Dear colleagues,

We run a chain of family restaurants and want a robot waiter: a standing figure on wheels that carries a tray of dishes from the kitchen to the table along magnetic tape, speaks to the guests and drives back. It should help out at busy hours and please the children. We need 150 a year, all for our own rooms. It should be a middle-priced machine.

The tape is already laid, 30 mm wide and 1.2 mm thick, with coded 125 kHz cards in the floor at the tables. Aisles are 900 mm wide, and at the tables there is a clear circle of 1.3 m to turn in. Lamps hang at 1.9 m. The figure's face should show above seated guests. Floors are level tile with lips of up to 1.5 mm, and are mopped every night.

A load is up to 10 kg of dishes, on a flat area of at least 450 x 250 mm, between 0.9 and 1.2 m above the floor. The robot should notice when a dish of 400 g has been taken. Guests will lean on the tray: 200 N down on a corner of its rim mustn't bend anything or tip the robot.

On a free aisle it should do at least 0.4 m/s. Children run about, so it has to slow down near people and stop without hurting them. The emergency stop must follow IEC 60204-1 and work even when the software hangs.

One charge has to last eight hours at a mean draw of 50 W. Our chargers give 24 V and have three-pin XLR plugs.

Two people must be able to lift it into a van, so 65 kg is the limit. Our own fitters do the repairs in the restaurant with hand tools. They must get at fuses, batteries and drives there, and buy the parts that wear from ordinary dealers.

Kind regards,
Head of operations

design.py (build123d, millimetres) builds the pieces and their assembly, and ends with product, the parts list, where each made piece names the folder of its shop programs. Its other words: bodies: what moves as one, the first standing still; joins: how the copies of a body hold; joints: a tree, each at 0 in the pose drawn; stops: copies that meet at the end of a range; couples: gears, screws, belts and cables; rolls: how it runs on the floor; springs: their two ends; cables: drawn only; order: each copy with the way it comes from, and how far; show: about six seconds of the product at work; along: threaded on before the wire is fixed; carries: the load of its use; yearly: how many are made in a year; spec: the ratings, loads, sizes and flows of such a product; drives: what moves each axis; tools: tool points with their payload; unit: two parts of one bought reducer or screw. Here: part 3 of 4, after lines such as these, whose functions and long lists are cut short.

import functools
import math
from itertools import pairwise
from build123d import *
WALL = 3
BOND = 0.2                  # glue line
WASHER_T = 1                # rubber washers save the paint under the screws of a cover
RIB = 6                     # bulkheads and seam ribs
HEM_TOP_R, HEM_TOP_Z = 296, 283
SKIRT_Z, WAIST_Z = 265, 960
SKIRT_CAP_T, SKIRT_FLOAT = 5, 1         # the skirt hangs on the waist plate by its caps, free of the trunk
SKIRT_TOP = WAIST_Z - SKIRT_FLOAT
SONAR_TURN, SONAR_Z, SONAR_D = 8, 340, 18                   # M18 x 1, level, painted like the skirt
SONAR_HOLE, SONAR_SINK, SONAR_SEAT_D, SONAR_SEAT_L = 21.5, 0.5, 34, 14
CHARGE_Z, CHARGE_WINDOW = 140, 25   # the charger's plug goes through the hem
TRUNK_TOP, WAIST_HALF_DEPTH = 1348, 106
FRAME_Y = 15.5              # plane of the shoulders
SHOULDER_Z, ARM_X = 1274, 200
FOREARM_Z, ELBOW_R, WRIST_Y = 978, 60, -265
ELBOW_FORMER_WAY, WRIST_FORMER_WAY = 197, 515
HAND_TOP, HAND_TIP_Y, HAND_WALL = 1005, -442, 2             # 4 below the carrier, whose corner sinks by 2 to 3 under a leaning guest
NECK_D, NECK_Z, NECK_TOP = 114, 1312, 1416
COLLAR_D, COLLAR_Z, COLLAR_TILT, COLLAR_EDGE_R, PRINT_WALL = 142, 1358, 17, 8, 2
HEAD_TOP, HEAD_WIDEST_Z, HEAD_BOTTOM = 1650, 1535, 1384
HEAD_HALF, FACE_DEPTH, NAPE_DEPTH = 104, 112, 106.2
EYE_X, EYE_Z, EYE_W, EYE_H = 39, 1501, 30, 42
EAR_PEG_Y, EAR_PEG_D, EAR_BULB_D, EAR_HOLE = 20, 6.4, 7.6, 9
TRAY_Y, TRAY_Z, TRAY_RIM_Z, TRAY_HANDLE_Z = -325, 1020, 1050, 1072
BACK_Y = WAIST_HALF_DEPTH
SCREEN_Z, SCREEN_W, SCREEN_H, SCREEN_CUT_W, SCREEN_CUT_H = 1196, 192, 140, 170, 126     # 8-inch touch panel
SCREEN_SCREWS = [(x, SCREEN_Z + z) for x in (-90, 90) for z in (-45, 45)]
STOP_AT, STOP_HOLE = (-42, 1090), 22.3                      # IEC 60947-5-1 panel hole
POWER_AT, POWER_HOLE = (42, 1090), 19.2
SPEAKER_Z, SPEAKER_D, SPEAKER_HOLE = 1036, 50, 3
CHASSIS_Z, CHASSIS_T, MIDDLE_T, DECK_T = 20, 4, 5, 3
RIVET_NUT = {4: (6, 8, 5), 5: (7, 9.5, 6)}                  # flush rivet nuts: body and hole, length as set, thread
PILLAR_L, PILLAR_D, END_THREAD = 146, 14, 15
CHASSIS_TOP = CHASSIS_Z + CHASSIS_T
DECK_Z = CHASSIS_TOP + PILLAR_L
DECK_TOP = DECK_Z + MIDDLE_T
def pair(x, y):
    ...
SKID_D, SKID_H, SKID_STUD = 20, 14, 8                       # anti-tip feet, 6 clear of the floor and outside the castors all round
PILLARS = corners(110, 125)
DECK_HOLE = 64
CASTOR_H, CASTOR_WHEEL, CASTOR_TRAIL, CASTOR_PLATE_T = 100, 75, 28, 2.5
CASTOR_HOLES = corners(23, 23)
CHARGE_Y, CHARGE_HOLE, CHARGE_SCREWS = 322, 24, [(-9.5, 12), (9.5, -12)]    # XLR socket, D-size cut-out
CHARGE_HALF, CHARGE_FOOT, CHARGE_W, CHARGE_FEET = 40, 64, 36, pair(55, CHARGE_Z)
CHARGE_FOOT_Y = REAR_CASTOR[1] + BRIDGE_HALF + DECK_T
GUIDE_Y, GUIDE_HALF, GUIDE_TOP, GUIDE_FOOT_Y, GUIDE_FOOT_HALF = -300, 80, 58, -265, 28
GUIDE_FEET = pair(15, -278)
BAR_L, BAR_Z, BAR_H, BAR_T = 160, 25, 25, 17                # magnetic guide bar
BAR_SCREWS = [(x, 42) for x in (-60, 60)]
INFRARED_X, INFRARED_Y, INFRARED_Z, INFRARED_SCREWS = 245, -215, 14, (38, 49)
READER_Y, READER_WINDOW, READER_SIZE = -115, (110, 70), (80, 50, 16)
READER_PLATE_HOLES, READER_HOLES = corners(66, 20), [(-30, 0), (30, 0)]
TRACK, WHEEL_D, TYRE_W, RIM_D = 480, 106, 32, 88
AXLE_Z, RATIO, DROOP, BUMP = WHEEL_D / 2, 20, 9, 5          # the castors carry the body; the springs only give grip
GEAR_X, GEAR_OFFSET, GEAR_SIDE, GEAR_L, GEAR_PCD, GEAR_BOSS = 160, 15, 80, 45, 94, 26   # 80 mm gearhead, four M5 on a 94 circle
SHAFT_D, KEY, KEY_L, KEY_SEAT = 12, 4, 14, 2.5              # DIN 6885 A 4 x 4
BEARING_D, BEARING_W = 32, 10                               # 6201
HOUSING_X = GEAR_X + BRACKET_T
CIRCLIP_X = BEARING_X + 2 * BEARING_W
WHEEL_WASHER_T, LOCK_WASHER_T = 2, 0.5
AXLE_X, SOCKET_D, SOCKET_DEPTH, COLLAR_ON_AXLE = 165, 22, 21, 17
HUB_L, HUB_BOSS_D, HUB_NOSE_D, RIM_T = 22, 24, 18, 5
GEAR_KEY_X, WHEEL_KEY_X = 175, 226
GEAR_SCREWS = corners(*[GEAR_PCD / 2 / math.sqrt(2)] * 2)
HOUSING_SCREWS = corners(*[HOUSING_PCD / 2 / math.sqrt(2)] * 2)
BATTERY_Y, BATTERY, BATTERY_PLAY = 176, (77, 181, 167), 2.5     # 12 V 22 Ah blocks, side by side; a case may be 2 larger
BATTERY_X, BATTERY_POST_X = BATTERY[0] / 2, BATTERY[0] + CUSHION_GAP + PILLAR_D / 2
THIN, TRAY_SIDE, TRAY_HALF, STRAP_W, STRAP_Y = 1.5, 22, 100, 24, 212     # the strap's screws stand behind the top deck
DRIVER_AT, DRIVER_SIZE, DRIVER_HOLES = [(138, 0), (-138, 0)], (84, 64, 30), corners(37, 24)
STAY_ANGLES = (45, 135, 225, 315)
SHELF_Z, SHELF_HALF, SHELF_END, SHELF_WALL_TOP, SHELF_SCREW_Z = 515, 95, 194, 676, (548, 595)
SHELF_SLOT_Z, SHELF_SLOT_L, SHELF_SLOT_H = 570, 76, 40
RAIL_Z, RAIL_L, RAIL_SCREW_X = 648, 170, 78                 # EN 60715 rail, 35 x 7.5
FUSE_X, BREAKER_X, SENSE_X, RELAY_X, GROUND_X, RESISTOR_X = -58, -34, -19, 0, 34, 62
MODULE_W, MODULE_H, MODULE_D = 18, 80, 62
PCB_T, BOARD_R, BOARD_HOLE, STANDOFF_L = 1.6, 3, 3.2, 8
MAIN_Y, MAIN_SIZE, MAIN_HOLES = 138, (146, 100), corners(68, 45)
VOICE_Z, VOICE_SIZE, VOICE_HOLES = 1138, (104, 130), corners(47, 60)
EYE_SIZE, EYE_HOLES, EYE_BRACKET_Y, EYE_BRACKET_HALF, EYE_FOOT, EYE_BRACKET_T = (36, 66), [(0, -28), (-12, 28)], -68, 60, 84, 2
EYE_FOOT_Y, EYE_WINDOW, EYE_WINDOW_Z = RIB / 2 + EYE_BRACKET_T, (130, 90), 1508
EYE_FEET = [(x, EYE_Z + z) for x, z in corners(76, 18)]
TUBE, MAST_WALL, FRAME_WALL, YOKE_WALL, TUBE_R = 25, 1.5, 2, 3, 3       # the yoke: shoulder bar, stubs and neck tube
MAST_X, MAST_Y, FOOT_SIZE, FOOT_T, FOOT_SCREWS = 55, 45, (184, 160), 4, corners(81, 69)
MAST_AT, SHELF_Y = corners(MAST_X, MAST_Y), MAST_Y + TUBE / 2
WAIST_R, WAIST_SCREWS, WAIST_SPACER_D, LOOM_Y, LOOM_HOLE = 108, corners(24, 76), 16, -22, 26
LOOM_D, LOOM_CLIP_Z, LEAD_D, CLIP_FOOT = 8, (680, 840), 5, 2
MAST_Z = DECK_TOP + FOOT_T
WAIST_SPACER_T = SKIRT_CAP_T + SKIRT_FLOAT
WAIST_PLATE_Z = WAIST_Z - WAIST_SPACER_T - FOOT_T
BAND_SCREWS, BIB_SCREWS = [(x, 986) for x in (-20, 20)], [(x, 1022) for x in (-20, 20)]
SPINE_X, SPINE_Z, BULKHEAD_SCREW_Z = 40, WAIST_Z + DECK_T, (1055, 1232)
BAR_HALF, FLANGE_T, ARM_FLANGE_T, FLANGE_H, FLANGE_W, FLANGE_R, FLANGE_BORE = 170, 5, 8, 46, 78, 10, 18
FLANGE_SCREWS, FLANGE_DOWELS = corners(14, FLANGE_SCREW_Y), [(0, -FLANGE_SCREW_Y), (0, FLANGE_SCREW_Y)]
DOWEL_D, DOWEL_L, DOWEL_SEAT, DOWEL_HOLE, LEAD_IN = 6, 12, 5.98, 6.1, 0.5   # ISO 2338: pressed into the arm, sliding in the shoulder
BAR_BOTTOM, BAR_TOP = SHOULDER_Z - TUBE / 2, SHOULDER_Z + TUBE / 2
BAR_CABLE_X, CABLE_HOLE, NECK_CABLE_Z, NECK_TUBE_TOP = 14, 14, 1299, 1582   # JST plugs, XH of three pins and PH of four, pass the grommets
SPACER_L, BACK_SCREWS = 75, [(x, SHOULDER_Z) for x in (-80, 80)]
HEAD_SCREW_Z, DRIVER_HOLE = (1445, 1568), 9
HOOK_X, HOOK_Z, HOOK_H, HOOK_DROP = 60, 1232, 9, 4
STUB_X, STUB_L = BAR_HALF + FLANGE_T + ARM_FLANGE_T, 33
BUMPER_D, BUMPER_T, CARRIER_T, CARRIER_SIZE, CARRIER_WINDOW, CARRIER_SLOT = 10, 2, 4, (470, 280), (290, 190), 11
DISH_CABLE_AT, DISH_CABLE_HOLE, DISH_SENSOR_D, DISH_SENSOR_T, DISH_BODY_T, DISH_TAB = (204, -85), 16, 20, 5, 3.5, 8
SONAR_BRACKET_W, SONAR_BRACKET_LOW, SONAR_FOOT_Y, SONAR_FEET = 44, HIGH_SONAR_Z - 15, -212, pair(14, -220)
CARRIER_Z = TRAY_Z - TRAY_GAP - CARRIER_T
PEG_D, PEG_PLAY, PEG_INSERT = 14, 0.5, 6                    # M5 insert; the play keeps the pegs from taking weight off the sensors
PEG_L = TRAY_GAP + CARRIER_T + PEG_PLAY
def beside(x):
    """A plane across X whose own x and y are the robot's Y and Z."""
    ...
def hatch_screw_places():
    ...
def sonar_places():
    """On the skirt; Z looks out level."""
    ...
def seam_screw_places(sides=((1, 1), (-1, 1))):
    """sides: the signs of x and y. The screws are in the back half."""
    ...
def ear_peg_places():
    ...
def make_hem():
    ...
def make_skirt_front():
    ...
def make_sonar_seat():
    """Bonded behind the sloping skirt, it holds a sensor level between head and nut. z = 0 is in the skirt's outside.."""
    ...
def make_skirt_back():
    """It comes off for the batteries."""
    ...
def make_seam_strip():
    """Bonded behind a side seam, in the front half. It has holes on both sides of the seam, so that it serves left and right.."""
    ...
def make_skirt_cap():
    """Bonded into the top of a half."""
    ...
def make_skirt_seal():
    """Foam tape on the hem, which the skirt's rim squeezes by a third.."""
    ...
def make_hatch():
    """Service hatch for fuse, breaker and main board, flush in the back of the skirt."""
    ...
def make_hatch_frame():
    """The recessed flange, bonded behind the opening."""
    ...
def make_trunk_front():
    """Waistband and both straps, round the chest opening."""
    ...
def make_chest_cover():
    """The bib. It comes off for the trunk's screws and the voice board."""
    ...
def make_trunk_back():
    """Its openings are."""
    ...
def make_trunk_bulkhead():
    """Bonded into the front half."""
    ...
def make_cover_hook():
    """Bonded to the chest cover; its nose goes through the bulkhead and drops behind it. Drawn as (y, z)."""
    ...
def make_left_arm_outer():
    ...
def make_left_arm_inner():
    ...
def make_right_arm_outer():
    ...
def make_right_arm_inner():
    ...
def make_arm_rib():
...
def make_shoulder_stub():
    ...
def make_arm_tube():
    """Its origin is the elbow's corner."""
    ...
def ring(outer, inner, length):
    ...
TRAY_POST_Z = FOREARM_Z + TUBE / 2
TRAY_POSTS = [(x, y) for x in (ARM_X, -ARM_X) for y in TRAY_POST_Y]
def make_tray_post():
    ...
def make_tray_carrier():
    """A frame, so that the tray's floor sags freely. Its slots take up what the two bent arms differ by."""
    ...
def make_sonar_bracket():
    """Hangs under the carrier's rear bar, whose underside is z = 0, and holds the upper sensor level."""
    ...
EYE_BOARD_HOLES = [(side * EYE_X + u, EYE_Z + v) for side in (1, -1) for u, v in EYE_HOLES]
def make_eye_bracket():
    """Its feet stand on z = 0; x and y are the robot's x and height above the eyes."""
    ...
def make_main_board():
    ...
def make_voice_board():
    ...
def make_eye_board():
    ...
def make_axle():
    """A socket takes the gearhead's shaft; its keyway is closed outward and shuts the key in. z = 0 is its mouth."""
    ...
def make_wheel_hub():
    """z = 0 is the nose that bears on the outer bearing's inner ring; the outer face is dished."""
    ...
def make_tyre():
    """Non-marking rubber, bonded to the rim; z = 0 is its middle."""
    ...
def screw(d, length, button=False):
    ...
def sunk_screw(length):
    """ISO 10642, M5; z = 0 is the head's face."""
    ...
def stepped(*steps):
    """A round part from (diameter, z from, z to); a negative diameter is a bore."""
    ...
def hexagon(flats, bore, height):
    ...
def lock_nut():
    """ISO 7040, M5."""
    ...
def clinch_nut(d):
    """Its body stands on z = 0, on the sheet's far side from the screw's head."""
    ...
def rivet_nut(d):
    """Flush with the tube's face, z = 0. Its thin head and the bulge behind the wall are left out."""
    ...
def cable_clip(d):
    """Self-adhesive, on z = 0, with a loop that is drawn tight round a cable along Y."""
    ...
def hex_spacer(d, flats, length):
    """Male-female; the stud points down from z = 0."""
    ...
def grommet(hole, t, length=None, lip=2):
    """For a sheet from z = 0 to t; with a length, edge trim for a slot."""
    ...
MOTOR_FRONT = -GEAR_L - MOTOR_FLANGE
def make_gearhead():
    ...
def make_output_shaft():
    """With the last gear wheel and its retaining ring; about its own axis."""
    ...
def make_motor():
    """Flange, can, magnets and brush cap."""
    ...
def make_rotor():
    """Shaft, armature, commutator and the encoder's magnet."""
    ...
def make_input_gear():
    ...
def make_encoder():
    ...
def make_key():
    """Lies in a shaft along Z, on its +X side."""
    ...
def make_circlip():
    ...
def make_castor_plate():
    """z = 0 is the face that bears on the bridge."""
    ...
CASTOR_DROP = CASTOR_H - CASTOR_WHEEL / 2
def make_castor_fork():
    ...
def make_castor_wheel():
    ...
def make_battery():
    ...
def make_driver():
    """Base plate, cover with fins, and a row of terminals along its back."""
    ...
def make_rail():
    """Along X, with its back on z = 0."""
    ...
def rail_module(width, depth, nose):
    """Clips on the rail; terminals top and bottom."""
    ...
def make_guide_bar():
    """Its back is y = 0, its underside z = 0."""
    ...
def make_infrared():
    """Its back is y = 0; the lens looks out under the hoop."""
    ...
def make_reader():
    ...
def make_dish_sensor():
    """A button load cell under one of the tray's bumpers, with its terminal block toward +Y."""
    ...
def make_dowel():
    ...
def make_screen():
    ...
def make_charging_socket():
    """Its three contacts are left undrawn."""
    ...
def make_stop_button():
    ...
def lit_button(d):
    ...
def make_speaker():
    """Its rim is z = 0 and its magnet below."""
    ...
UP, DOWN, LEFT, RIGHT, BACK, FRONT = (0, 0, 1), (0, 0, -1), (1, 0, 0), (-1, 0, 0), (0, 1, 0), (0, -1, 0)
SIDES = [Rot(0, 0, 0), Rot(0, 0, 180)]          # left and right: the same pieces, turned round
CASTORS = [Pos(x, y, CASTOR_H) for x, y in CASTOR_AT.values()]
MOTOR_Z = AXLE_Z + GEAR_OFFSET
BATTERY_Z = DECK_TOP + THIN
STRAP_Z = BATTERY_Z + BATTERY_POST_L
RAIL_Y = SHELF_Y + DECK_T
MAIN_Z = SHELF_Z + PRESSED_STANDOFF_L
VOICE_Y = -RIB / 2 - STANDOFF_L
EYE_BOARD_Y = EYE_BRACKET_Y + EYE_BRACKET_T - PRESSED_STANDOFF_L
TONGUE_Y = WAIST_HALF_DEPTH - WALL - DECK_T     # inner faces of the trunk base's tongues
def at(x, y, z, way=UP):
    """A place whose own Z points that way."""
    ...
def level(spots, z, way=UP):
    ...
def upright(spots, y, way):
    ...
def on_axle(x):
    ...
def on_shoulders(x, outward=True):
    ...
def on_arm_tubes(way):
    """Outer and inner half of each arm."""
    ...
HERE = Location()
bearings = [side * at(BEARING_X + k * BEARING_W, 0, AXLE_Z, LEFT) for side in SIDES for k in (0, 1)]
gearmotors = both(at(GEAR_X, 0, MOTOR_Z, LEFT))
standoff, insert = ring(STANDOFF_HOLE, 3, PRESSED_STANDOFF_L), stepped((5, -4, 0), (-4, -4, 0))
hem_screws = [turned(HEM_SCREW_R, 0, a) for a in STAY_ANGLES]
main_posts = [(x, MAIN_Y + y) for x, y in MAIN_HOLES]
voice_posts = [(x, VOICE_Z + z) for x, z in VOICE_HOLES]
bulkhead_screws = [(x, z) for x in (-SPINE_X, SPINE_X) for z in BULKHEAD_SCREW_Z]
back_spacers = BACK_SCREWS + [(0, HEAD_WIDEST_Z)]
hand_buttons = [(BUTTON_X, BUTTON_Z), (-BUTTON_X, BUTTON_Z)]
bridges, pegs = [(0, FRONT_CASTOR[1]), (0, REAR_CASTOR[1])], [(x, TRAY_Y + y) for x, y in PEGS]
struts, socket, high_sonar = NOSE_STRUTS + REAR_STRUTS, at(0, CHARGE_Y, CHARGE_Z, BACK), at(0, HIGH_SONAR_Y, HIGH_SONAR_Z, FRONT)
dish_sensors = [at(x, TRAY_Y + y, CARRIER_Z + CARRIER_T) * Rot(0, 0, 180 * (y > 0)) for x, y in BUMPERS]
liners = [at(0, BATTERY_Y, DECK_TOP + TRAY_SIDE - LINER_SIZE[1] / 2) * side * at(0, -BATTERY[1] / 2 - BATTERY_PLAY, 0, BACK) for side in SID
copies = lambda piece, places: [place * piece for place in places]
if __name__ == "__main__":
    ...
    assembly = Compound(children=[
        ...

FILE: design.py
        *copies(sunk_screw(12), [side * at(GEAR_X, y, AXLE_Z + z, RIGHT) for side in SIDES for y, z in HOUSING_SCREWS]),  # Housing screw
        *copies(ring(BEARING_D, 19, BEARING_W), bearings),  # Bearing outer ring
        *copies(ring(18.4, SHAFT_D, BEARING_W), bearings),  # Bearing inner ring
        *copies(make_circlip(), on_axle(CIRCLIP_X)),  # Circlip
        *copies(make_axle(), on_axle(AXLE_X)),  # Axle
        *copies(make_key(), on_axle(WHEEL_KEY_X)),  # Wheel key
        *copies(make_wheel_hub(), on_axle(CIRCLIP_X)),  # Wheel hub
        *copies(make_tyre(), on_axle(TRACK / 2)),  # Tyre
        *copies(ring(20, 4.5, WHEEL_WASHER_T), on_axle(CIRCLIP_X + HUB_L)),  # Wheel washer
        *copies(ring(7, 4.3, LOCK_WASHER_T), on_axle(CIRCLIP_X + HUB_L + WHEEL_WASHER_T)),  # Lock washer
        *copies(screw(4, 12), on_axle(CIRCLIP_X + HUB_L + WHEEL_WASHER_T + LOCK_WASHER_T)),  # Wheel screw
        *copies(make_gearhead(), gearmotors),  # Gearhead
        *copies(make_motor(), gearmotors),  # Motor
        *copies(make_rotor(), gearmotors),  # Rotor
        *copies(make_input_gear(), gearmotors),  # Input gear
        *copies(make_encoder(), gearmotors),  # Encoder
        *copies(make_output_shaft(), on_axle(GEAR_X)),  # Output shaft
        *copies(make_key(), on_axle(GEAR_KEY_X)),  # Motor key
        *copies(screw(5, 65), [side * at(GEAR_X + MOTOR_FRONT, y, MOTOR_Z + z, RIGHT) for side in SIDES for y, z in GEAR_SCREWS]),  # Gearhead screw
        *copies(lock_nut(), [side * at(HOUSING_X, y, MOTOR_Z + z, LEFT) for side in SIDES for y, z in GEAR_SCREWS]),  # Gearhead nut
        Location((*bridges[0], DECK_Z), (0, 180, 0)) * make_front_castor_bridge(),  # Front castor bridge-1
        Location((*bridges[1], DECK_Z), (0, 180, 0)) * make_castor_bridge(),  # Castor bridge-1
        *copies(make_chassis_strut(), level(struts, CHASSIS_TOP)),  # Chassis strut
        *copies(screw(6, 16, True), level(struts, CASTOR_H + DECK_T) + level(struts, CHASSIS_Z, DOWN)),  # Strut screw
        *copies(clinch_nut(4), upright(CHARGE_FEET, CHARGE_FOOT_Y - DECK_T, FRONT)),  # Socket bracket nut
        at(0, CHARGE_FOOT_Y, CHARGE_Z, BACK) * make_socket_bracket(),  # Socket bracket-1
        *copies(screw(4, 10, True), upright(CHARGE_FEET, CHARGE_FOOT_Y + DECK_T, BACK)),  # Socket bracket screw
        socket * make_charging_socket(),  # Charging socket-1
        *copies(screw(3, 8, True), [socket * Pos(x, y, 2) for x, y in CHARGE_SCREWS]),  # Socket screw
        *copies(clinch_nut(6), level(BRIDGE_SCREWS, DECK_Z - DECK_T, DOWN)),  # Bridge nut
        *copies(screw(6, 16, True), level(BRIDGE_SCREWS, DECK_TOP)),  # Bridge screw
        *copies(clinch_nut(6), [c * at(x, y, DECK_T) for c in CASTORS for x, y in CASTOR_HOLES]),  # Castor nut
        *copies(make_castor_plate(), CASTORS),  # Castor plate
        *copies(make_castor_fork(), CASTORS),  # Castor fork
        *copies(make_castor_wheel(), [c * at(0, CASTOR_TRAIL, -CASTOR_DROP, LEFT) for c in CASTORS]),  # Castor wheel
        *copies(screw(6, 10, True), [c * at(x, y, -CASTOR_PLATE_T, DOWN) for c in CASTORS for x, y in CASTOR_HOLES]),  # Castor screw
        at(0, 0, CHASSIS_TOP) * make_guide_bracket(),  # Guide bracket-1
        *copies(screw(4, 8, True), level(GUIDE_FEET + READER_PLATE_SCREWS + INFRARED_FOOT_SCREWS, CHASSIS_TOP + DECK_T)),  # Sensor bracket screw
        at(0, GUIDE_Y - DECK_T, BAR_Z) * make_guide_bar(),  # Magnetic guide sensor-1
        *copies(screw(4, 10, True), upright(BAR_SCREWS, GUIDE_Y, BACK)),  # Guide sensor screw
        *copies(make_infrared_bracket(), level(pair(INFRARED_X, 0), CHASSIS_TOP)),  # Infrared bracket
        *copies(make_infrared(), level(pair(INFRARED_X, INFRARED_Y), INFRARED_Z)),  # Infrared sensor
        *copies(screw(3, 8, True), upright([(x, z) for x in (INFRARED_X, -INFRARED_X) for z in INFRARED_SCREWS], INFRARED_Y + DECK_T, BACK)),  # Infrared screw
        at(0, READER_Y, CHASSIS_TOP) * make_reader_plate(),  # Reader plate-1
        at(0, READER_Y, CHASSIS_TOP + DECK_T) * make_reader(),  # Card reader-1
        *copies(screw(4, 10, True), level([(x, READER_Y + y) for x, y in READER_HOLES], CHASSIS_TOP, DOWN)),  # Reader screw
        at(0, 0, DECK_Z) * make_middle_deck(),  # Middle deck-1
        at(0, 0, DECK_Z) * grommet(DECK_HOLE, MIDDLE_T),  # Deck grommet-1
        *copies(screw(6, 16, True), level(PILLARS + POSTS, DECK_TOP)),  # Deck screw
        *copies(clinch_nut(6), level(FOOT_SCREWS + STAY_SCREWS, DECK_Z, DOWN)),  # Deck nut
        *copies(cable_clip(LEAD_D), level(bridges, CASTOR_H, DOWN)),  # Lead clip
        at(0, 0, DECK_TOP) * make_mast_foot(),  # Mast foot-1
        *copies(make_mast_tube(), level(MAST_AT[2:], MAST_Z)),  # Mast tube
        *copies(make_rear_mast_tube(), level(MAST_AT[:2], MAST_Z)),  # Rear mast tube
        *copies(rivet_nut(4), upright(SHELF_SCREWS, SHELF_Y, BACK)),  # Mast rivet nut
        *copies(cable_clip(LOOM_D), [at(MAST_X - TUBE / 2, -MAST_Y, z, RIGHT) * Rot(0, 0, 90) for z in LOOM_CLIP_Z]),  # Loom clip
        at(0, 0, WAIST_PLATE_Z) * make_waist_plate(),  # Waist plate-1
        *copies(clinch_nut(6), level(WAIST_SCREWS, WAIST_PLATE_Z, DOWN)),  # Waist nut
        *copies(screw(6, 14), level(FOOT_SCREWS, MAST_Z)),  # Mast screw
        at(0, BATTERY_Y, DECK_TOP) * make_battery_tray(),  # Battery tray-1
        *copies(make_battery_liner(), liners),  # Battery liner
        *copies(make_battery_post(), level(BATTERY_POSTS, BATTERY_Z)),  # Battery post

        *copies(make_post_cushion(), level(BATTERY_POSTS, BATTERY_Z)),  # Post cushion
        *copies(screw(6, 16, True), level(BATTERY_POSTS, DECK_Z, DOWN)),  # Post screw
        *copies(make_battery(), [at(0, BATTERY_Y, BATTERY_Z) * side * Pos(-BATTERY_X, 0, 0) for side in SIDES[::-1]]),  # Battery
        at(0, STRAP_Y, STRAP_Z, DOWN) * make_battery_pad(),  # Battery pad-1
        at(0, STRAP_Y, STRAP_Z) * make_battery_strap(),  # Battery strap-1
        *copies(screw(6, 12), level(BATTERY_POSTS, STRAP_Z + DECK_T)),  # Strap screw
        *copies(make_driver(), level(DRIVER_AT, DECK_TOP)),  # Motor driver
        *copies(screw(3, 8, True), level(DRIVER_SCREWS, DECK_TOP + 3)),  # Driver screw
        *copies(make_hem_stay(), [Rot(0, 0, a) * at(0, 0, DECK_TOP) for a in STAY_ANGLES]),  # Hem stay
        *copies(clinch_nut(4), level(hem_screws, HEM_TOP_Z - WALL - DECK_T, DOWN)),  # Hem nut
        *copies(screw(6, 14), level(STAY_SCREWS, DECK_TOP + DECK_T)),  # Stay screw
        at(0, 0, SHELF_Z) * make_top_deck(),  # Top deck-1
        *copies(screw(4, 12), upright(SHELF_SCREWS, RAIL_Y, BACK)),  # Top deck screw
        at(0, SHELF_Y, SHELF_SLOT_Z, BACK) * grommet(SHELF_SLOT_H, DECK_T, SHELF_SLOT_L),  # Slot grommet-1
        at(0, RAIL_Y, RAIL_Z, BACK) * make_rail(),  # Rail-1
        *copies(clinch_nut(4), upright(RAIL_SCREWS, SHELF_Y, FRONT)),  # Rail nut
        *copies(screw(4, 8, True), upright(RAIL_SCREWS, RAIL_Y + 1, BACK)),  # Rail screw
        at(FUSE_X, RAIL_Y, RAIL_Z, BACK) * rail_module(MODULE_W, MODULE_D, (30, 5)),  # Fuse holder-1
        at(BREAKER_X, RAIL_Y, RAIL_Z, BACK) * rail_module(MODULE_W, MODULE_D + 6, (8, 9)),  # Circuit breaker-1
        at(SENSE_X, RAIL_Y, RAIL_Z, BACK) * rail_module(MODULE_W - 8, MODULE_D - 14, (20, 8)),  # Sense terminal-1
        at(RELAY_X, RAIL_Y, RAIL_Z, BACK) * rail_module(MODULE_W + 6, MODULE_D - 14, (30, 28)),  # Drive relay-1
        at(GROUND_X, RAIL_Y, RAIL_Z, BACK) * rail_module(2 * MODULE_W, MODULE_D - 14, (10, 2)),  # Ground terminal-1
        at(RESISTOR_X, RAIL_Y, RAIL_Z, BACK) * rail_module(MODULE_W, MODULE_D - 6, (36, 2)),  # Brake resistor-1
        *copies(standoff, level(main_posts, SHELF_Z)),  # Main standoff
        at(0, MAIN_Y, MAIN_Z) * make_main_board(),  # Main board-1
        *copies(screw(3, 6, True), level(main_posts, MAIN_Z + PCB_T)),  # Main board screw
        HERE * make_hem(),  # Hem-1
        *copies(screw(4, 10, True), level(hem_screws, HEM_TOP_Z)),  # Hem screw
        HERE * make_skirt_seal(),  # Skirt seal-1
        HERE * make_skirt_front(),  # Skirt front-1
        HERE * make_skirt_back(),  # Skirt back-1
        *copies(make_skirt_cap(), [at(0, 0, SKIRT_TOP - SKIRT_CAP_T) * side for side in SIDES[::-1]]),  # Skirt cap
        *copies(make_seam_strip(), SIDES),  # Seam strip
        *copies(insert, [p * Pos(0, 0, -WALL - BOND) for p in seam_screw_places()]),  # Seam insert
        *copies(ring(9, 4.1, WASHER_T), seam_screw_places()),  # Seam washer
        *copies(screw(4, 10, True), [p * Pos(0, 0, WASHER_T) for p in seam_screw_places()]),  # Seam screw
        *copies(make_sonar_seat(), sonar_places()),  # Sonar seat
        *copies(stepped((SONAR_D + 3, 0, 2), (SONAR_D, -20, 0)), [p * Pos(0, 0, -SONAR_SINK) for p in sonar_places()] + [high_sonar]),  # Ultrasonic sensor
        *copies(hexagon(24, SONAR_D, 4), [p * at(0, 0, -SONAR_SEAT_L, DOWN) for p in sonar_places()] + [high_sonar * at(0, 0, -DECK_T, DOWN)]),  # Sonar nut
        HERE * make_hatch_frame(),  # Hatch frame-1
        *copies(insert, [p * Pos(0, 0, -WALL - BOND) for p in hatch_screw_places()]),  # Hatch insert
        HERE * make_hatch(),  # Hatch-1
        *copies(ring(9, 4.1, WASHER_T), hatch_screw_places()),  # Hatch washer
        *copies(screw(4, 10, True), [p * Pos(0, 0, WASHER_T) for p in hatch_screw_places()]),  # Hatch screw
        *copies(make_waist_spacer(), level(WAIST_SCREWS, WAIST_Z - WAIST_SPACER_T)),  # Waist spacer
        at(0, 0, WAIST_Z) * make_trunk_base(),  # Trunk base-1
        *copies(clinch_nut(4), upright(BAND_SCREWS + BIB_SCREWS, -TONGUE_Y, BACK) + upright(BAND_SCREWS, TONGUE_Y, FRONT)),  # Tongue nut
        at(0, LOOM_Y, WAIST_Z) * grommet(LOOM_HOLE, DECK_T),  # Waist grommet-1
        *copies(screw(6, 20), level(WAIST_SCREWS, SPINE_Z)),  # Waist screw
        *copies(make_spine_tube(), level([(SPINE_X, FRAME_Y), (-SPINE_X, FRAME_Y)], SPINE_Z)),  # Spine tube
        *copies(make_spine_gusset(), [Pos(s * (SPINE_X - TUBE / 2 - FOOT_T / 2), 0, SPINE_Z) * beside(-FOOT_T / 2).location for s in (1, -1)]),  # Spine gusset
        at(0, FRAME_Y, SHOULDER_Z) * make_shoulder_bar(),  # Shoulder bar-1
        at(0, FRAME_Y, BAR_TOP) * make_neck_tube(),  # Neck tube-1
        *copies(rivet_nut(4), upright(bulkhead_screws, FRAME_Y - TUBE / 2, FRONT) + upright(back_spacers, FRAME_Y + TUBE / 2, BACK)),  # Frame rivet nut
        *copies(make_shoulder_flange(), on_shoulders(BAR_HALF)),  # Shoulder flange
        *copies(grommet(CABLE_HOLE, YOKE_WALL), upright([(BAR_CABLE_X, SHOULDER_Z), (-BAR_CABLE_X, SHOULDER_Z), (0, NECK_CABLE_Z)], FRAME_Y - TUBE / 2, BACK)),  # Tube grommet
        *copies(make_arm_flange(), on_shoulders(BAR_HALF + FLANGE_T)),  # Arm flange
        *copies(make_dowel(), [p * Pos(u, v) for p in on_shoulders(BAR_HALF + LEAD_IN) for u, v in FLANGE_DOWELS]),  # Shoulder dowel
        *copies(make_shoulder_stub(), [at(0, FRAME_Y, SHOULDER_Z) * side * Pos(STUB_X, 0, 0) for side in SIDES]),  # Shoulder stub
        *copies(make_arm_tube(), level([(ARM_X, FRAME_Y), (-ARM_X, FRAME_Y)], FOREARM_Z)),  # Arm tube
        *copies(rivet_nut(5), level(TRAY_POSTS, TRAY_POST_Z)),  # Arm rivet nut
        *copies(grommet(CABLE_HOLE, YOKE_WALL), level([(ARM_X, FRAME_Y), (-ARM_X, FRAME_Y)], BAR_BOTTOM)),  # Arm grommet
        *copies(screw(6, 12), [p * Pos(u, v) for p in on_shoulders(BAR_HALF, outward=False) for u, v in FLANGE_SCREWS]),  # Shoulder screw
        *copies(make_arm_rib(), [beside(x - RIB / 2).location for x in (ARM_X, -ARM_X)]),  # Arm rib
        *copies(make_elbow_former(), on_arm_tubes(ELBOW_FORMER_WAY)),  # Elbow former
        *copies(make_wrist_former(), on_arm_tubes(WRIST_FORMER_WAY)),  # Wrist former
        HERE * make_left_arm_outer(),  # Left arm outer-1
        HERE * make_left_arm_inner(),  # Left arm inner-1
        HERE * make_right_arm_outer(),  # Right arm outer-1
        HERE * make_right_arm_inner(),  # Right arm inner-1
        *copies(make_shoulder_cap(), [at(0, FRAME_Y, SHOULDER_Z) * side for side in SIDES]),  # Shoulder cap
        HERE * make_left_hand(),  # Left hand-1
        HERE * make_right_hand(),  # Right hand-1
        *copies(lit_button(16), upright(hand_buttons, HAND_TIP_Y, FRONT)),  # Hand button
        *copies(hexagon(18, 16, 3), upright(hand_buttons, HAND_TIP_Y + HAND_WALL, BACK)),  # Hand button nut
        at(0, 0, COLLAR_Z) * make_collar(),  # Collar-1
        at(0, 0, NECK_Z) * make_neck(),  # Neck-1
        HERE * make_trunk_front(),  # Trunk front-1
        at(0, RIB / 2, 0, FRONT) * make_trunk_bulkhead(),  # Trunk bulkhead-1
        *copies(hex_spacer(3, 5.5, STANDOFF_L), upright(voice_posts, -RIB / 2, FRONT)),  # Voice standoff
        at(0, VOICE_Y, VOICE_Z, FRONT) * make_voice_board(),  # Voice board-1
        *copies(screw(3, 6, True), upright(voice_posts, VOICE_Y - PCB_T, FRONT)),  # Voice board screw
        *copies(screw(4, 16, True), upright(bulkhead_screws, -RIB / 2, FRONT)),  # Bulkhead screw
        *copies(screw(4, 10, True), upright(BAND_SCREWS, -WAIST_HALF_DEPTH, FRONT)),  # Waistband screw
        HERE * make_chest_cover(),  # Chest cover-1
        *copies(make_cover_hook(), [beside(x - RIB / 2).location for x in (HOOK_X, -HOOK_X)]),  # Cover hook
        *copies(ring(9, 4.1, WASHER_T), upright(BIB_SCREWS, -WAIST_HALF_DEPTH, FRONT)),  # Cover washer
        *copies(screw(4, 10, True), upright(BIB_SCREWS, -WAIST_HALF_DEPTH - WASHER_T, FRONT)),  # Cover screw
        *copies(hex_spacer(4, 7, SPACER_L), upright(back_spacers, FRAME_Y + TUBE / 2, BACK)),  # Back spacer
        HERE * make_trunk_back(),  # Trunk back-1
        *copies(screw(4, 10, True), upright(BACK_SCREWS + BAND_SCREWS, BACK_Y, BACK)),  # Back screw
        at(0, BACK_Y, SCREEN_Z, BACK) * make_screen(),  # Touch screen-1
        *copies(screw(3, 8, True), upright(SCREEN_SCREWS, BACK_Y - WALL, FRONT)),  # Screen screw
        at(STOP_AT[0], BACK_Y, STOP_AT[1], BACK) * make_stop_button(),  # Emergency stop-1
        at(STOP_AT[0], BACK_Y - WALL, STOP_AT[1], FRONT) * hexagon(27, 22, 6),  # Stop nut-1
        at(POWER_AT[0], BACK_Y, POWER_AT[1], BACK) * lit_button(19),  # Power button-1
        at(POWER_AT[0], BACK_Y - WALL, POWER_AT[1], FRONT) * hexagon(22, 19, 3),  # Power button nut-1
        at(0, BACK_Y - WALL - 0.1, SPEAKER_Z, BACK) * make_speaker(),  # Loudspeaker-1
        HERE * make_head_front(),  # Head front-1
        HERE * make_visor(),  # Visor-1
        HERE * make_eye_filter(),  # Eye filter-1
        at(0, RIB / 2, 0, FRONT) * make_head_bulkhead(),  # Head bulkhead-1
        *copies(stepped((5, -RIB, 0), (-4, -RIB, 0)), upright([(0, z) for z in HEAD_SCREW_Z], -RIB / 2, FRONT)),  # Head insert
        at(0, EYE_FOOT_Y, EYE_Z, FRONT) * make_eye_bracket(),  # Eye bracket-1
        *copies(screw(3, 8, True), upright(EYE_FEET, EYE_FOOT_Y, BACK)),  # Eye bracket screw
        *copies(standoff, upright(EYE_BOARD_HOLES, EYE_BRACKET_Y + EYE_BRACKET_T, FRONT)),  # Eye standoff
        *copies(make_eye_board(), upright([(EYE_X, EYE_Z), (-EYE_X, EYE_Z)], EYE_BOARD_Y, FRONT)),  # Eye LED board
        *copies(screw(3, 6, True), upright(EYE_BOARD_HOLES, EYE_BOARD_Y - PCB_T, FRONT)),  # Eye board screw
        *copies(screw(4, 8, True), upright([(0, z) for z in HEAD_SCREW_Z], FRAME_Y - TUBE / 2 + YOKE_WALL, BACK)),  # Head screw
        HERE * make_head_back(),  # Head back-1
        at(0, NAPE_DEPTH, HEAD_WIDEST_Z, BACK) * screw(4, 8, True),  # Head back screw-1
        *copies(grommet(EAR_HOLE, WALL), [p * Pos(0, 0, -WALL) for p in ear_peg_places()]),  # Ear grommet
        HERE * make_left_ear(),  # Left ear cap-1
        HERE * make_right_ear(),  # Right ear cap-1
        *copies(make_tray_post(), level(TRAY_POSTS, TRAY_POST_Z)),  # Tray post
        at(0, TRAY_Y, CARRIER_Z) * make_tray_carrier(),  # Tray carrier-1
        at(0, 0, CARRIER_Z) * make_sonar_bracket(),  # Sonar bracket-1
        *copies(screw(4, 8, True), level(SONAR_FEET, CARRIER_Z - DECK_T, DOWN)),  # Sonar bracket screw
        *copies(screw(5, 35, True), level(TRAY_POSTS, CARRIER_Z + CARRIER_T)),  # Carrier screw
        *copies(make_dish_sensor(), dish_sensors),  # Dish sensor
        *copies(stepped((BUMPER_D, -BUMPER_T, 0)), [p * at(0, 0, DISH_SENSOR_T, DOWN) for p in dish_sensors]),  # Tray bumper
        HERE * make_tray(),  # Tray-1
        *copies(make_tray_peg(), level(pegs, TRAY_Z - PEG_L)),  # Tray peg
        *copies(stepped((PEG_INSERT, -6, 0), (-5, -6, 0)), level(pegs, TRAY_Z - PEG_L, DOWN)),  # Peg insert
        *copies(stepped((20, 0, 4), (5, -8, 0)), level(pegs, TRAY_Z - PEG_L, DOWN)),  # Thumb screw
    ])


# ================================================================ product
def made(material, finish, **more):
    return {"material": material, "finish": finish, **more}


def bought(name, finish=None, grams=None, *threads, **more):
    return {"bought": name, **({"finish": finish} if finish else {}), **({"grams": grams} if grams else {}), **({"threads": list(threads)} if threads else {}), **more}


def thread(male, d, pitch, start, end):
    return {"male": male, "d": d, "pitch": pitch, "from": list(start), "to": list(end)}


def panel_nut(name, d, pitch, height):
    return bought(name, "chrome", None, thread(False, d, pitch, (0, 0, 0), (0, 0, height)))


def spacer(name, d, pitch, length, grams):
    return bought(name, "brass", grams, thread(True, d, pitch, (0, 0, 0), (0, 0, -2 * d)), thread(False, d, pitch, (0, 0, length), (0, 0, length - 2 * d)))


def rivet(d, pitch):
    _, length, threaded = RIVET_NUT[d]
    return bought(f"steel rivet nut M{d}, reduced head, knurled, grip 0.5 to 3", "zinc steel", 1, thread(False, d, pitch, (0, 0, threaded - length), (0, 0, -length)))


WHITE, BLUE, GREY = "#f2f4f5 paint", "#0b4c9c paint", "dark grey paint"
STEEL, SHEET_ALU = "mild steel S235", "aluminium 5052-H32"
MOTOR = "brushed DC motor 24 V 25 W, 3000 rpm, 80 mm flange"
GEARBOX = "gearbox, parallel-shaft reducer 20:1, 80 mm face, 12 mm keyed shaft"
CASTOR = "swivel plate castor 75 mm, polyurethane, ball races, 60 kg"

MADE = {
    **{name: made("ABS", WHITE) for name in ("Hem", "Chest cover", "Left arm outer", "Left arm inner", "Right arm outer", "Right arm inner", "Neck", "Head front", "Head back")},
    **{name: made("ABS", BLUE) for name in ("Skirt front", "Skirt back", "Skirt cap", "Hatch", "Trunk front", "Trunk back")},
    **{name: made("PA12", WHITE) for name in ("Left hand", "Right hand", "Left ear cap", "Right ear cap", "Shoulder cap")},
    **{name: made("PA12", BLUE) for name in ("Collar", "Sonar seat")},
    **{name: made("ABS", "white plastic") for name in ("Hatch frame", "Seam strip", "Trunk bulkhead", "Head bulkhead", "Arm rib", "Elbow former", "Wrist former", "Cover hook")},
    **{name: made("ABS", "black plastic") for name in ("Tray", "Tray peg", "Reader plate")},
    "Visor": made("acrylic", "#16090c plastic"),
    "Eye filter": made("acrylic", "#ff2442 plastic"),
    **{name: made(STEEL, GREY) for name in ("Chassis plate", "Hem stay", "Mast foot", "Mast tube", "Rear mast tube", "Waist plate", "Trunk base",
                                            "Spine tube", "Spine gusset", "Shoulder bar", "Neck tube", "Shoulder flange", "Arm flange", "Shoulder stub", "Arm tube")},
    **{name: made(STEEL, "zinc steel") for name in ("Motor bracket", "Battery tray", "Battery strap", "Waist spacer")},
    **{name: made("stainless steel 304", GREY) for name in ("Bumper hoop", "Chassis nose")},
    **{name: made(SHEET_ALU, "aluminium") for name in ("Middle deck", "Castor bridge", "Front castor bridge", "Top deck", "Guide bracket", "Infrared bracket", "Socket bracket", "Eye bracket")},
    **{name: made(SHEET_ALU, "black paint") for name in ("Tray carrier", "Sonar bracket")},
    **{name: made("aluminium 6061-T6", "aluminium") for name in ("Bearing housing", "Wheel hub", "Tray post", "Chassis strut")},
    **{name: made("free-cutting steel 11SMnPb30", "zinc steel") for name in ("Pillar", "Battery post")},
    "Axle": made("steel C45", "blackened steel"),
    "Spring": made("spring steel", "blackened steel"),
    "Tyre": made("rubber NR", "dark grey rubber"),
    **{name: made("rubber", "black rubber") for name in ("Buffer", "Bump sleeve")},
    **{name: made("foam", "dark grey rubber") for name in ("Battery pad", "Battery liner", "Post cushion")},
    **{name: made("FR4", "green") for name in ("Main board", "Voice board")},
    "Eye LED board": made("FR4", "black"),
}
# Screws that clamp metal to metal get medium thread-locker unless they have a lock nut; it is kept off the ABS.
FASTENERS = {
    "ISO7380 M3x6": ("Main board screw", "Voice board screw", "Eye board screw"),
    "ISO7380 M3x8": ("Infrared screw", "Screen screw", "Eye bracket screw", "Driver screw", "Socket screw"),
    "ISO7380 M4x8": ("Sensor bracket screw", "Sonar bracket screw", "Rail screw", "Head screw", "Head back screw"),
    "ISO7380 M4x10": ("Guide sensor screw", "Reader screw", "Hem screw", "Hatch screw", "Seam screw", "Waistband screw", "Cover screw", "Back screw", "Socket bracket screw"),
    "ISO7380 M4x16": ("Bulkhead screw",),
    "ISO7380 M5x35": ("Carrier screw",),
    "ISO7380 M6x10": ("Castor screw",),
    "ISO7380 M6x16": ("Chassis screw", "Deck screw", "Bridge screw", "Post screw", "Strut screw"),
    "ISO10642 M5x12": ("Housing screw",),
    "ISO4762 M4x12": ("Wheel screw", "Top deck screw"),
    "ISO4762 M5x65": ("Gearhead screw",),
    "ISO4762 M6x12": ("Strap screw", "Shoulder screw"),
    "ISO4762 M6x14": ("Mast screw", "Stay screw"),
    "ISO4762 M6x20": ("Waist screw",),
    "ISO2338 6x12": ("Shoulder dowel",),
    "ISO7040 M5": ("Gearhead nut",),
    "CLINCH M4": ("Hem nut", "Rail nut", "Tongue nut", "Socket bracket nut"),
    "CLINCH M6": ("Bridge nut", "Castor nut", "Deck nut", "Waist nut"),
    "STANDOFF M3x10": ("Main standoff", "Eye standoff"),
    "INSERT M4x4": ("Hatch insert", "Seam insert"),
    "INSERT M4x6": ("Head insert",),
    "INSERT M5x6": ("Peg insert",),
    "BEARING 6201": ("Bearing outer ring", "Bearing inner ring"),      # sealed, 2RS
    "FOOT 10x2": ("Tray bumper",),
}
BOUGHT = {
    **{name: bought(standard) for standard, names in FASTENERS.items() for name in names},
    **{name: bought(GEARBOX, finish, grams) for name, finish, grams in (("Gearhead", "aluminium", 450), ("Input gear", "steel", 40), ("Output shaft", "steel", 120), ("Motor key", "steel", 2))},
    "Motor": bought(MOTOR, "black paint", 720),
    "Rotor": bought(MOTOR, "copper", 340),
    "Encoder": bought("Hall encoder 5 V 0.1 W, two channels, 12 pulses, push-on cap", "black plastic", 25),
    **{name: bought(CASTOR, finish, grams) for name, finish, grams in (("Castor plate", "zinc steel", 140), ("Castor fork", "zinc steel", 130), ("Castor wheel", "grey plastic", 110))},
    "Wheel key": bought("parallel key DIN 6885 A 4 x 4 x 14", "steel", 2),
    "Guide post": bought("linear shaft 10 h6, hardened and ground, 146 long, tapped M6 x 15 in both ends", "chrome", 82, thread(False, 6, 1, (0, 0, 0), (0, 0, END_THREAD)),
                         thread(False, 6, 1, (0, 0, PILLAR_L), (0, 0, PILLAR_L - END_THREAD)), material="hardened shaft steel"),
    **{name: bought("flanged sintered bronze bush ISO 2795 10 x 16 x 10, oil-filled", "bronze", 8, material="sintered bronze") for name in ("Lower bush", "Upper bush")},
    "Circlip": bought("internal circlip (retaining clip) DIN 472 32 x 1.2", "blackened steel", 2, material="spring steel", flexible=True),
    **{name: bought("rubber washer 4.1 x 9 x 1", "black rubber", 0.1, material="rubber") for name in ("Hatch washer", "Seam washer", "Cover washer")},
    "Thumb screw": bought("flat knurled thumb screw DIN 653 M5 x 8", "blackened steel", 11, thread(True, 5, 0.8, (0, 0, 0), (0, 0, -8))),
    "Anti-tip foot": bought("nylon glide 20 x 14 with stainless M6 x 8 stud", "black plastic", 8, thread(True, 6, 1, (0, 0, 0), (0, 0, SKID_STUD))),
    "Skirt seal": bought("self-adhesive soft foam tape 8 x 5", "dark grey rubber", 8, material="foam"),
    "Safety edge": bought("self-adhesive safety edge 13 x 16, 2.3 m, closing contact 24 V 10 mA with 8k2 end resistor", "black rubber", 320, material="rubber"),
    "Wheel washer": bought("heavy washer 4.5 x 20 x 2", "zinc steel", 5),
    "Lock washer": bought("serrated lock washer 4.3 x 7 x 0.5", "blackened steel", 0.1),
    "Battery": bought("sealed lead-acid battery 12 V 22 Ah, 181 x 77 x 167", "black plastic", 6300),
    "Motor driver": bought("brushed DC motor driver 24 V 10 A with separate current limits for driving and braking, and quick-stop input", "blackened steel", 170),
    "Rail": bought("top-hat rail EN 60715 35 x 7.5 x 170", "zinc steel", 60),
    "Fuse holder": bought("rail fuse holder with 15 A 32 V DC fuse", "white plastic", 55),
    "Circuit breaker": bought("rail circuit breaker 10 A 60 V DC", "white plastic", 110),
    "Sense terminal": bought("rail component terminal with 100 kohm 0.5 W resistor", "grey plastic", 20),
    "Drive relay": bought("power relay in rail socket, coil 24 V 0.9 W, AgSnO2 changeover contact 30 A, for inrush", "blue plastic", 75),
    "Ground terminal": bought("rail distribution block 6 x 4 mm2, 32 A", "grey plastic", 60),
    "Brake resistor": bought("wirewound braking resistor 2.2 ohm 25 W in a rail housing", "aluminium", 60),
    "Magnetic guide sensor": bought("magnetic guide sensor 160 mm, 12 V 0.6 W, analogue offset, tape-present output, two fork inputs", "black plastic", 150,
                                    *[thread(False, 4, 0.7, (x, 0, z - BAR_Z), (x, -9, z - BAR_Z)) for x, z in BAR_SCREWS]),
    "Infrared sensor": bought("diffuse infrared proximity sensor 12 V 0.3 W, NPN, 300 mm", "black plastic", 20,
                              *[thread(False, 3, 0.5, (0, 0, z - INFRARED_Z), (0, -7, z - INFRARED_Z)) for z in INFRARED_SCREWS]),
    "Card reader": bought("125 kHz floor card reader 12 V 1 W, serial", "black plastic", 90, *[thread(False, 4, 0.7, (x, y, 0), (x, y, 9)) for x, y in READER_HOLES]),
    # Three level cones of 60 degrees. Where the robot brakes, the pair in the skirt covers 50 to 630 above the floor, the one under the tray 650 to the tray's rim.
    "Ultrasonic sensor": bought("ultrasonic range sensor 40 kHz 5 V 0.1 W, M18 x 1, 0.25 to 5 m", BLUE, 15, thread(True, SONAR_D, 1, (0, 0, 0), (0, 0, -20))),
    # Four bridges in parallel bear the whole tray and give 0.1 mV a newton at any load; a 24-bit converter reads a 300 g dish as a step of 0.3 mV.
    "Dish sensor": bought("compression load cell sensor 20 mm, full bridge 3 kohm, 5 V, 20 mV/V at 250 N, overload 600 N", "steel", 6),
    "Touch screen": bought("8-inch serial touch screen 12 V 4 W", "black plastic", 520,
                           *[thread(False, 3, 0.5, (x, z - SCREEN_Z, 0), (x, z - SCREEN_Z, 6)) for x, z in SCREEN_SCREWS]),
    "Loudspeaker": bought("loudspeaker 50 mm 4 ohm 3 W", "black plastic", 60),
    "Emergency stop": bought("emergency stop switch 22 mm, latching, 2 NC, 24 V 3 A", "red plastic", 55, thread(True, 22, 1.5, (0, 0, 0), (0, 0, -14))),
    "Power button": bought("latching push switch 19 mm, 24 V 5 A, with 12 V ring lamp", "chrome", 25, thread(True, 19, 1, (0, 0, 0), (0, 0, -12))),
    "Hand button": bought("push switch 16 mm with red LED, 5 V 0.1 W", "#ff2442 plastic", 12, thread(True, 16, 1, (0, 0, 0), (0, 0, -12))),
    "Charging socket": bought("XLR charging socket without latch, D-size flange, 3 pins, 10 A", "chrome", 25),
    "Stop nut": panel_nut("panel nut M22 x 1.5", 22, 1.5, 6),
    "Power button nut": panel_nut("panel nut M19 x 1", 19, 1, 3),
    "Sonar nut": panel_nut("panel nut M18 x 1", SONAR_D, 1, 4),
    "Hand button nut": panel_nut("panel nut M16 x 1", 16, 1, 3),
    **{name: rivet(4, 0.7) for name in ("Mast rivet nut", "Frame rivet nut")},
    "Arm rivet nut": rivet(5, 0.8),
    **{name: bought(f"self-adhesive nylon cable clip for {d} mm", "white plastic", 1) for name, d in (("Loom clip", LOOM_D), ("Lead clip", LEAD_D))},
    "Voice standoff": spacer("hex standoff M3 x 8, male-female", 3, 0.5, STANDOFF_L, 2),
    "Back spacer": spacer("hex standoff M4 x 75, male-female", 4, 0.7, SPACER_L, 26),
    **{name: bought(f"rubber grommet {size}", "black rubber", grams, material="rubber")
       for name, size, grams in (("Deck grommet", "64 x 5", 5), ("Slot grommet", "76 x 40 x 3", 5), ("Waist grommet", "26 x 3", 2), ("Tube grommet", "14 x 3", 1),
                                 ("Arm grommet", "14 x 3", 1), ("Ear grommet", "9 x 3", 1))},
}


def some(name, first, last=None):
    return [f"{name}-{k}" for k in range(first, (last or first) + 1)]


def share(name, k, each=1):
    """The copies that belong to side or end k (1 or 2)."""
    return some(name, (k - 1) * each + 1, k * each)


def put(copies, way=UP, travel=30, **more):
    copies = [copies] if isinstance(copies, str) else copies
    copies = [c if c[0] == "@" or c[-1].isdigit() else f"{c}-1" for c in copies]
    return {"put": copies, **(more or {"from": list(way), "travel": travel})}


def group(name, first, *steps):
    return {"group": name, "steps": [{"put": put(first)["put"]}, *steps]}


def outward(place):
    return tuple(Plane(place).z_dir)


HANDS = {1: ("left", 1, LEFT, RIGHT), 2: ("right", -1, RIGHT, LEFT)}       # name, sign of x, outward, inward
BRIDGES, FORMERS = {1: "Front castor bridge", 2: "Castor bridge"}, ("Elbow former", "Wrist former")


def drive_unit_steps(k):
    name, _, out, inward = HANDS[k]
    return group(
        f"{name} drive", share("Bearing housing", k),
        *[put([f"Bearing outer ring-{n}", f"Bearing inner ring-{n}"], out) for n in (2 * k - 1, 2 * k)],
        put(share("Circlip", k), out, 10), put(share("Axle", k), inward, 95),
        group(f"{name} bracket", share("Motor bracket", k), put(share("Lower bush", k, 2), DOWN, 15), put(share("Upper bush", k, 2), UP, 15)),
        put(f"@{name} bracket", inward, 70), put(share("Housing screw", k, 4), inward, 15),
        put([f"{part}-{k}" for part in ("Gearhead", "Input gear", "Output shaft", "Motor key")], inward),
        group(f"{name} motor", [f"Motor-{k}", f"Rotor-{k}"], put(share("Encoder", k), inward)),
        put(f"@{name} motor", inward), put(share("Gearhead screw", k, 4), inward, 70), put(share("Gearhead nut", k, 4), out, 60), put(share("Wheel key", k), DOWN),
        group(f"{name} wheel", share("Wheel hub", k), put(share("Tyre", k), out, 45)),
        put(f"@{name} wheel", out, 45), put(share("Wheel washer", k), out), put(share("Lock washer", k), out), put(share("Wheel screw", k), out))


def arm_steps(k):
    name, _, out, inward = HANDS[k]
    Name = name.capitalize()
    return group(
        f"{name} arm", share("Shoulder stub", k), put(share("Arm flange", k), inward), put(share("Arm tube", k), DOWN), put(share("Arm rivet nut", k, 2), UP, 15),
        put(share("Shoulder dowel", k, 2), inward, 15),
        put(share("Arm grommet", k), path=[[0, 0, 10], [40 * out[0], 0, 0]]), put(share("Arm rib", k), out, 40),
        *[put([f"{former}-{n}" for former in FORMERS], way) for n, way in ((2 * k - 1, out), (2 * k, inward))],
        group(f"{name} hand", f"{Name} hand", put(share("Hand button", k), FRONT), put(share("Hand button nut", k), path=[[0, 24, 0], [0, 0, 40]])),
        put(f"@{name} hand", FRONT, 140), put(share("Tray post", k, 2)), put(f"{Name} arm inner", inward, 60), put(f"{Name} arm outer", out, 60),
        put(share("Shoulder cap", k), inward, 50))


def bridge_steps(k):
    socket = [put(some("Socket bracket nut", 1, 2), FRONT, 10), group("socket", "Socket bracket", put("Charging socket", BACK), put(some("Socket screw", 1, 2), BACK)),
              put("@socket", BACK), put(some("Socket bracket screw", 1, 2), BACK, 90)]
    return group(
        f"bridge {k}", BRIDGES[k], put(share("Castor nut", k, 8), UP, 10), put(share("Bridge nut", k, 4) + share("Lead clip", k), DOWN, 10), *(socket if k == 2 else []),
        *[put([f"Castor {part}-{n}" for part in ("plate", "fork", "wheel")], DOWN, 90) for n in (2 * k - 1, 2 * k)], put(share("Castor screw", k, 8), DOWN, 100),
        put(share("Chassis strut", k, 2), DOWN, 100), put(share("Strut screw", k, 2), UP, 90))


def sonar_steps(k, place):
    return [put(share("Ultrasonic sensor", k), outward(place)), put(share("Sonar nut", k), outward(place * Rot(180, 0, 0)))]


def with_inserts(name, k, places):
    """Copy k of a formed piece, and its share of the melt-in inserts."""
    count = len(places)
    return group(f"{name.lower()} {k}", share(name, k), *[put(copy, outward(p)) for copy, p in zip(share(f"{name.split()[0]} insert", k, count), places)])


MAST_TUBES = some("Mast tube", 1, 2) + some("Rear mast tube", 1, 2)
RAIL_MODULES = ["Fuse holder", "Circuit breaker", "Sense terminal", "Drive relay", "Ground terminal", "Brake resistor"]

ORDER = [
    {"put": ["Chassis plate-1"]}, put("Chassis nose", FRONT), put("Bumper hoop"), put("Safety edge"), put(some("Anti-tip foot", 1, 8), DOWN),
    put(some("Pillar", 1, 4) + some("Guide post", 1, 4)), put(some("Chassis screw", 1, 8), DOWN), put(some("Buffer", 1, 4), UP, 150),
    *[step for k in HANDS for step in (drive_unit_steps(k), put(f"@{HANDS[k][0]} drive", UP, 160))],
    put(some("Bump sleeve", 1, 4), UP, 50), put(some("Spring", 1, 4), UP, 55),

    group("guide", "Guide bracket", put("Magnetic guide sensor", FRONT), put(some("Guide sensor screw", 1, 2), BACK)),
    *[group(f"infrared {k}", share("Infrared bracket", k), put(share("Infrared sensor", k), FRONT), put(share("Infrared screw", k, 2), BACK)) for k in HANDS],
    group("reader", "Reader plate", put("Card reader"), put(some("Reader screw", 1, 2), DOWN)),
    put("@guide", UP, 100), put("@reader"), *[put(f"@infrared {k}", UP, 60) for k in HANDS], put(some("Sensor bracket screw", 1, 10)),
    group("middle deck", "Middle deck", put(some("Deck nut", 1, 12), DOWN), put("Deck grommet"),
          put("Battery tray"), put("Battery liner-1", BACK), put("Battery liner-2", FRONT), put(some("Battery post", 1, 2)), put(some("Post screw", 1, 2), DOWN), put(some("Post cushion", 1, 2), UP, 180),
          *[step for k in (1, 2) for step in (bridge_steps(k), put(f"@bridge {k}", DOWN))], put(some("Bridge screw", 1, 8))),
    put("@middle deck", UP, 180), put(some("Deck screw", 1, 8)), put(some("Strut screw", 5, 8), DOWN), put(some("Motor driver", 1, 2)), put(some("Driver screw", 1, 8), UP, 45),
    group("mast", "Mast foot", put(MAST_TUBES), put("Waist plate"), put(some("Waist nut", 1, 4), DOWN, 10),
          put(some("Mast rivet nut", 1, 4), BACK, 15), put(some("Loom clip", 1, 2), RIGHT, 15)),
    put("@mast", UP, 160), put(some("Mast screw", 1, 4)),
    *[step for k in range(1, 5) for step in (group(f"stay {k}", share("Hem stay", k), put(share("Hem nut", k), DOWN, 10)), put(f"@stay {k}"))],
    put(some("Stay screw", 1, 8)),
    group("top deck", "Top deck", put(some("Rail nut", 1, 2), FRONT), put(some("Main standoff", 1, 4), DOWN), put("Slot grommet", BACK), put("Main board"), put(some("Main board screw", 1, 4))),
    put("@top deck", BACK), put(some("Top deck screw", 1, 4), BACK), put("Rail", BACK), put(some("Rail screw", 1, 2), BACK),
    put(RAIL_MODULES, BACK),
    group("hem", "Hem", put("Skirt seal")),
    put("@hem", UP, 940), put(some("Hem screw", 1, 4)),
    put(some("Waist spacer", 1, 4)),
    group("trunk frame", "Trunk base", put(some("Tongue nut", 1, 4), BACK), put(some("Tongue nut", 5, 6), FRONT), put(some("Spine tube", 1, 2)), put(some("Spine gusset", 1, 2), UP, 310),
          put("Shoulder bar"), put("Neck tube"), put("Shoulder flange-1", LEFT), put("Shoulder flange-2", RIGHT),
          put(some("Frame rivet nut", 1, 4), FRONT), put(some("Frame rivet nut", 5, 7), BACK), put("Waist grommet"), put(some("Tube grommet", 1, 3), FRONT)),
    put("@trunk frame"), put(some("Waist screw", 1, 4)),
    *[step for k, (name, _, out, inward) in HANDS.items() for step in (arm_steps(k), put(f"@{name} arm", out), put(share("Shoulder screw", k, 4), inward, 35))],
    put("Collar", UP, 270), put("Neck", UP, 250),
    group("trunk front", "Trunk front",
          group("bulkhead", "Trunk bulkhead", put(some("Voice standoff", 1, 4), FRONT), put("Voice board", FRONT), put(some("Voice board screw", 1, 4), FRONT)),
          put("@bulkhead", BACK)),
    put("@trunk front", FRONT, 460), put(some("Bulkhead screw", 1, 4), FRONT, 140), put(some("Waistband screw", 1, 2), FRONT), put(some("Back spacer", 1, 3), BACK),
    group("trunk back", "Trunk back", put("Touch screen", BACK), put(some("Screen screw", 1, 4), FRONT, 110), put(["Emergency stop", "Power button"], BACK, 50),
          put(["Stop nut", "Power button nut"], FRONT, 110), put("Loudspeaker", FRONT, 110)),
    put("@trunk back", BACK, 120), put(some("Back screw", 1, 4), BACK),
    group("face", "Head front", put("Visor", BACK, 120), put("Eye filter", BACK, 120),
          group("head bulkhead", "Head bulkhead", put(some("Head insert", 1, 2), FRONT)), put("@head bulkhead", BACK),
          group("eyes", "Eye bracket", put(some("Eye standoff", 1, 4), BACK, 15), put(some("Eye LED board", 1, 2), FRONT), put(some("Eye board screw", 1, 4), FRONT)),
          put("@eyes", BACK, 100), put(some("Eye bracket screw", 1, 4), BACK)),
    put("@face", FRONT, 90), put(some("Head screw", 1, 2), BACK, 40),
    group("head back", "Head back", *[put(f"Ear grommet-{k}", outward(p), 10) for k, p in enumerate(ear_peg_places(), 1)]),
    put("@head back", BACK, 120), put("Head back screw", BACK), *[put(f"{name} ear cap", outward(p)) for name, p in zip(("Left", "Right"), ear_peg_places())],
    group("chest cover", "Chest cover", put(some("Cover hook", 1, 2), BACK, 120)),
    put("@chest cover", path=[[0, 0, HOOK_DROP + 0.3], [0, -150, 0]]), put(some("Cover washer", 1, 2), FRONT), put(some("Cover screw", 1, 2), FRONT),
    # Skirt and batteries go on last, as they do in service. With the back half off, a battery is taken by its ends and lifted over the hem.
    group("skirt front", "Skirt front", put("Skirt cap-1", BACK, 130),
          *[step for k, p in enumerate(sonar_places(), 1) for step in (put(share("Sonar seat", k), outward(p * Rot(180, 0, 0))), *sonar_steps(k, p))],
          *[step for k, (*_, inward) in HANDS.items() for step in (with_inserts("Seam strip", k, seam_screw_places()[3 * k - 3:3 * k]), put(f"@seam strip {k}", inward, 40))]),
    put("@skirt front", FRONT, 530),
    *[put(share("Battery", k), path=[[0, 0, HEM_TOP_Z + 10 - BATTERY_Z], [0, 260, 0]]) for k in HANDS],
    group("strap", "Battery strap", put("Battery pad", DOWN)), put("@strap"), put(some("Strap screw", 1, 2)),
    group("skirt back", "Skirt back", put("Skirt cap-2", FRONT, 130), with_inserts("Hatch frame", 1, hatch_screw_places()), put("@hatch frame 1", FRONT, 320)),
    put("@skirt back", BACK, 380), put("Hatch", BACK),
    *[put(f"{name} {part}-{k}", outward(p)) for name, places in (("Seam", seam_screw_places()), ("Hatch", hatch_screw_places())) for k, p in enumerate(places, 1) for part in ("washer", "screw")],
    group("carrier", "Tray carrier", put("Sonar bracket", DOWN), put(some("Sonar bracket screw", 1, 2), DOWN, 60), *sonar_steps(3, at(0, 0, 0, FRONT))),
    put("@carrier", UP, 70), put(some("Carrier screw", 1, 4), UP, 40), put(some("Dish sensor", 1, 4)), put(some("Tray bumper", 1, 4)),
    group("tray", "Tray", put(some("Tray peg", 1, 4), DOWN), put(some("Peg insert", 1, 4), DOWN)), put("@tray"), put(some("Thumb screw", 1, 4), DOWN),
]


def joined(how, one, others):
    return [[put(one)["put"][0], other, how] for other in put(others)["put"]]


JOINS = [
    # MIG welds; 309L wire where stainless meets steel
    *joined("weld", "Chassis plate", ["Bumper hoop", "Chassis nose"]), *joined("weld", "Chassis nose", ["Bumper hoop"]),
    *joined("weld", "Mast foot", MAST_TUBES), *joined("weld", "Waist plate", MAST_TUBES), *joined("weld", "Trunk base", some("Spine tube", 1, 2)),
    *joined("weld", "Shoulder bar", some("Spine tube", 1, 2) + some("Shoulder flange", 1, 2) + ["Neck tube"]),
    *[join for k, (name, *_) in HANDS.items() for join in (
        *joined("weld", f"Spine gusset-{k}", ["Trunk base", f"Spine tube-{k}"]),
        *joined("weld", f"Shoulder stub-{k}", [f"Arm flange-{k}", f"Arm tube-{k}"]), *joined("snap", f"Shoulder stub-{k}", [f"Arm grommet-{k}"]),
        *joined("glue", f"Arm rib-{k}", [f"Shoulder stub-{k}", f"{name.capitalize()} arm inner", f"{name.capitalize()} arm outer"]),
        *[join for former in FORMERS for n, half in ((2 * k - 1, "outer"), (2 * k, "inner"))
          for join in joined("glue", f"{former}-{n}", [f"Arm tube-{k}", f"Arm rib-{k}", f"{name.capitalize()} arm {half}"])],
        *joined("glue", f"Arm tube-{k}", [f"{name.capitalize()} hand"]), *joined("glue", f"{name.capitalize()} arm inner", [f"Shoulder cap-{k}"]),
        *joined("press", f"{name.capitalize()} ear cap", [f"Ear grommet-{k}"]), *joined("snap", "Head back", [f"Ear grommet-{k}"]),
        *joined("press", BRIDGES[k], share("Bridge nut", k, 4) + share("Castor nut", k, 8)), *joined("glue", BRIDGES[k], [f"Lead clip-{k}"]),
        *joined("press", f"Arm flange-{k}", share("Shoulder dowel", k, 2)), *joined("press", f"Seam strip-{k}", share("Seam insert", k, 3)),
        *joined("crimp", f"Rear mast tube-{k}", share("Mast rivet nut", k, 2)), *joined("crimp", f"Spine tube-{k}", share("Frame rivet nut", 3 - k, 2)),
        *joined("crimp", f"Arm tube-{k}", share("Arm rivet nut", k, 2)),
        *joined("press", f"Motor bracket-{k}", share("Lower bush", k, 2) + share("Upper bush", k, 2)),
        *joined("press", f"Axle-{k}", share("Bearing inner ring", k, 2)),
        *joined("press", f"Motor-{k}", [f"Encoder-{k}"]),
        *joined("press", f"Rotor-{k}", [f"Input gear-{k}"]),        # the pinion meshes inside the gearhead
        *joined("snap", f"Bearing housing-{k}", [f"Circlip-{k}"]),
        *joined("glue", f"Battery post-{k}", [f"Post cushion-{k}"]), *joined("glue", f"Wheel hub-{k}", [f"Tyre-{k}"]))],
    *[join for k in range(1, 5) for join in joined("press", f"Guide post-{k}", [f"Bump sleeve-{k}", f"Buffer-{k}"]) + joined("press", f"Hem stay-{k}", [f"Hem nut-{k}"])],
    *joined("press", "Middle deck", some("Deck nut", 1, 12)), *joined("press", "Waist plate", some("Waist nut", 1, 4)), *joined("press", "Trunk base", some("Tongue nut", 1, 6)),
    *joined("press", "Top deck", some("Rail nut", 1, 2) + some("Main standoff", 1, 4)), *joined("press", "Eye bracket", some("Eye standoff", 1, 4)),
    *joined("press", "Castor bridge", some("Socket bracket nut", 1, 2)),
    *joined("crimp", "Shoulder bar", some("Frame rivet nut", 5, 6)), *joined("crimp", "Neck tube", ["Frame rivet nut-7"]),
    *joined("glue", "Battery strap", ["Battery pad"]), *joined("glue", "Battery tray", some("Battery liner", 1, 2)), *joined("glue", "Mast tube-2", some("Loom clip", 1, 2)),
    *joined("snap", "Rail", RAIL_MODULES),
    *joined("snap", "Middle deck", ["Deck grommet"]), *joined("snap", "Top deck", ["Slot grommet"]), *joined("snap", "Trunk base", ["Waist grommet"]),
    *joined("snap", "Shoulder bar", some("Tube grommet", 1, 2)), *joined("snap", "Neck tube", ["Tube grommet-3"]),
    *joined("press", "Hatch frame", some("Hatch insert", 1, 4)), *joined("press", "Head bulkhead", some("Head insert", 1, 2)),      # knurled and melted in
    *joined("glue", "Trunk back", ["Loudspeaker"]),     # in silicone, which peels for a change
    *joined("glue", "Skirt front", ["Skirt cap-1"] + some("Seam strip", 1, 2) + some("Sonar seat", 1, 2)), *joined("glue", "Skirt back", ["Skirt cap-2", "Hatch frame"]),
    *joined("glue", "Hem", ["Skirt seal"]), *joined("glue", "Bumper hoop", ["Safety edge"]), *joined("glue", "Trunk front", ["Trunk bulkhead"]),
    *joined("glue", "Chest cover", some("Cover hook", 1, 2)),
    *joined("glue", "Head front", ["Visor", "Head bulkhead"]), *joined("glue", "Visor", ["Eye filter"]), *joined("glue", "Collar", ["Neck"]),
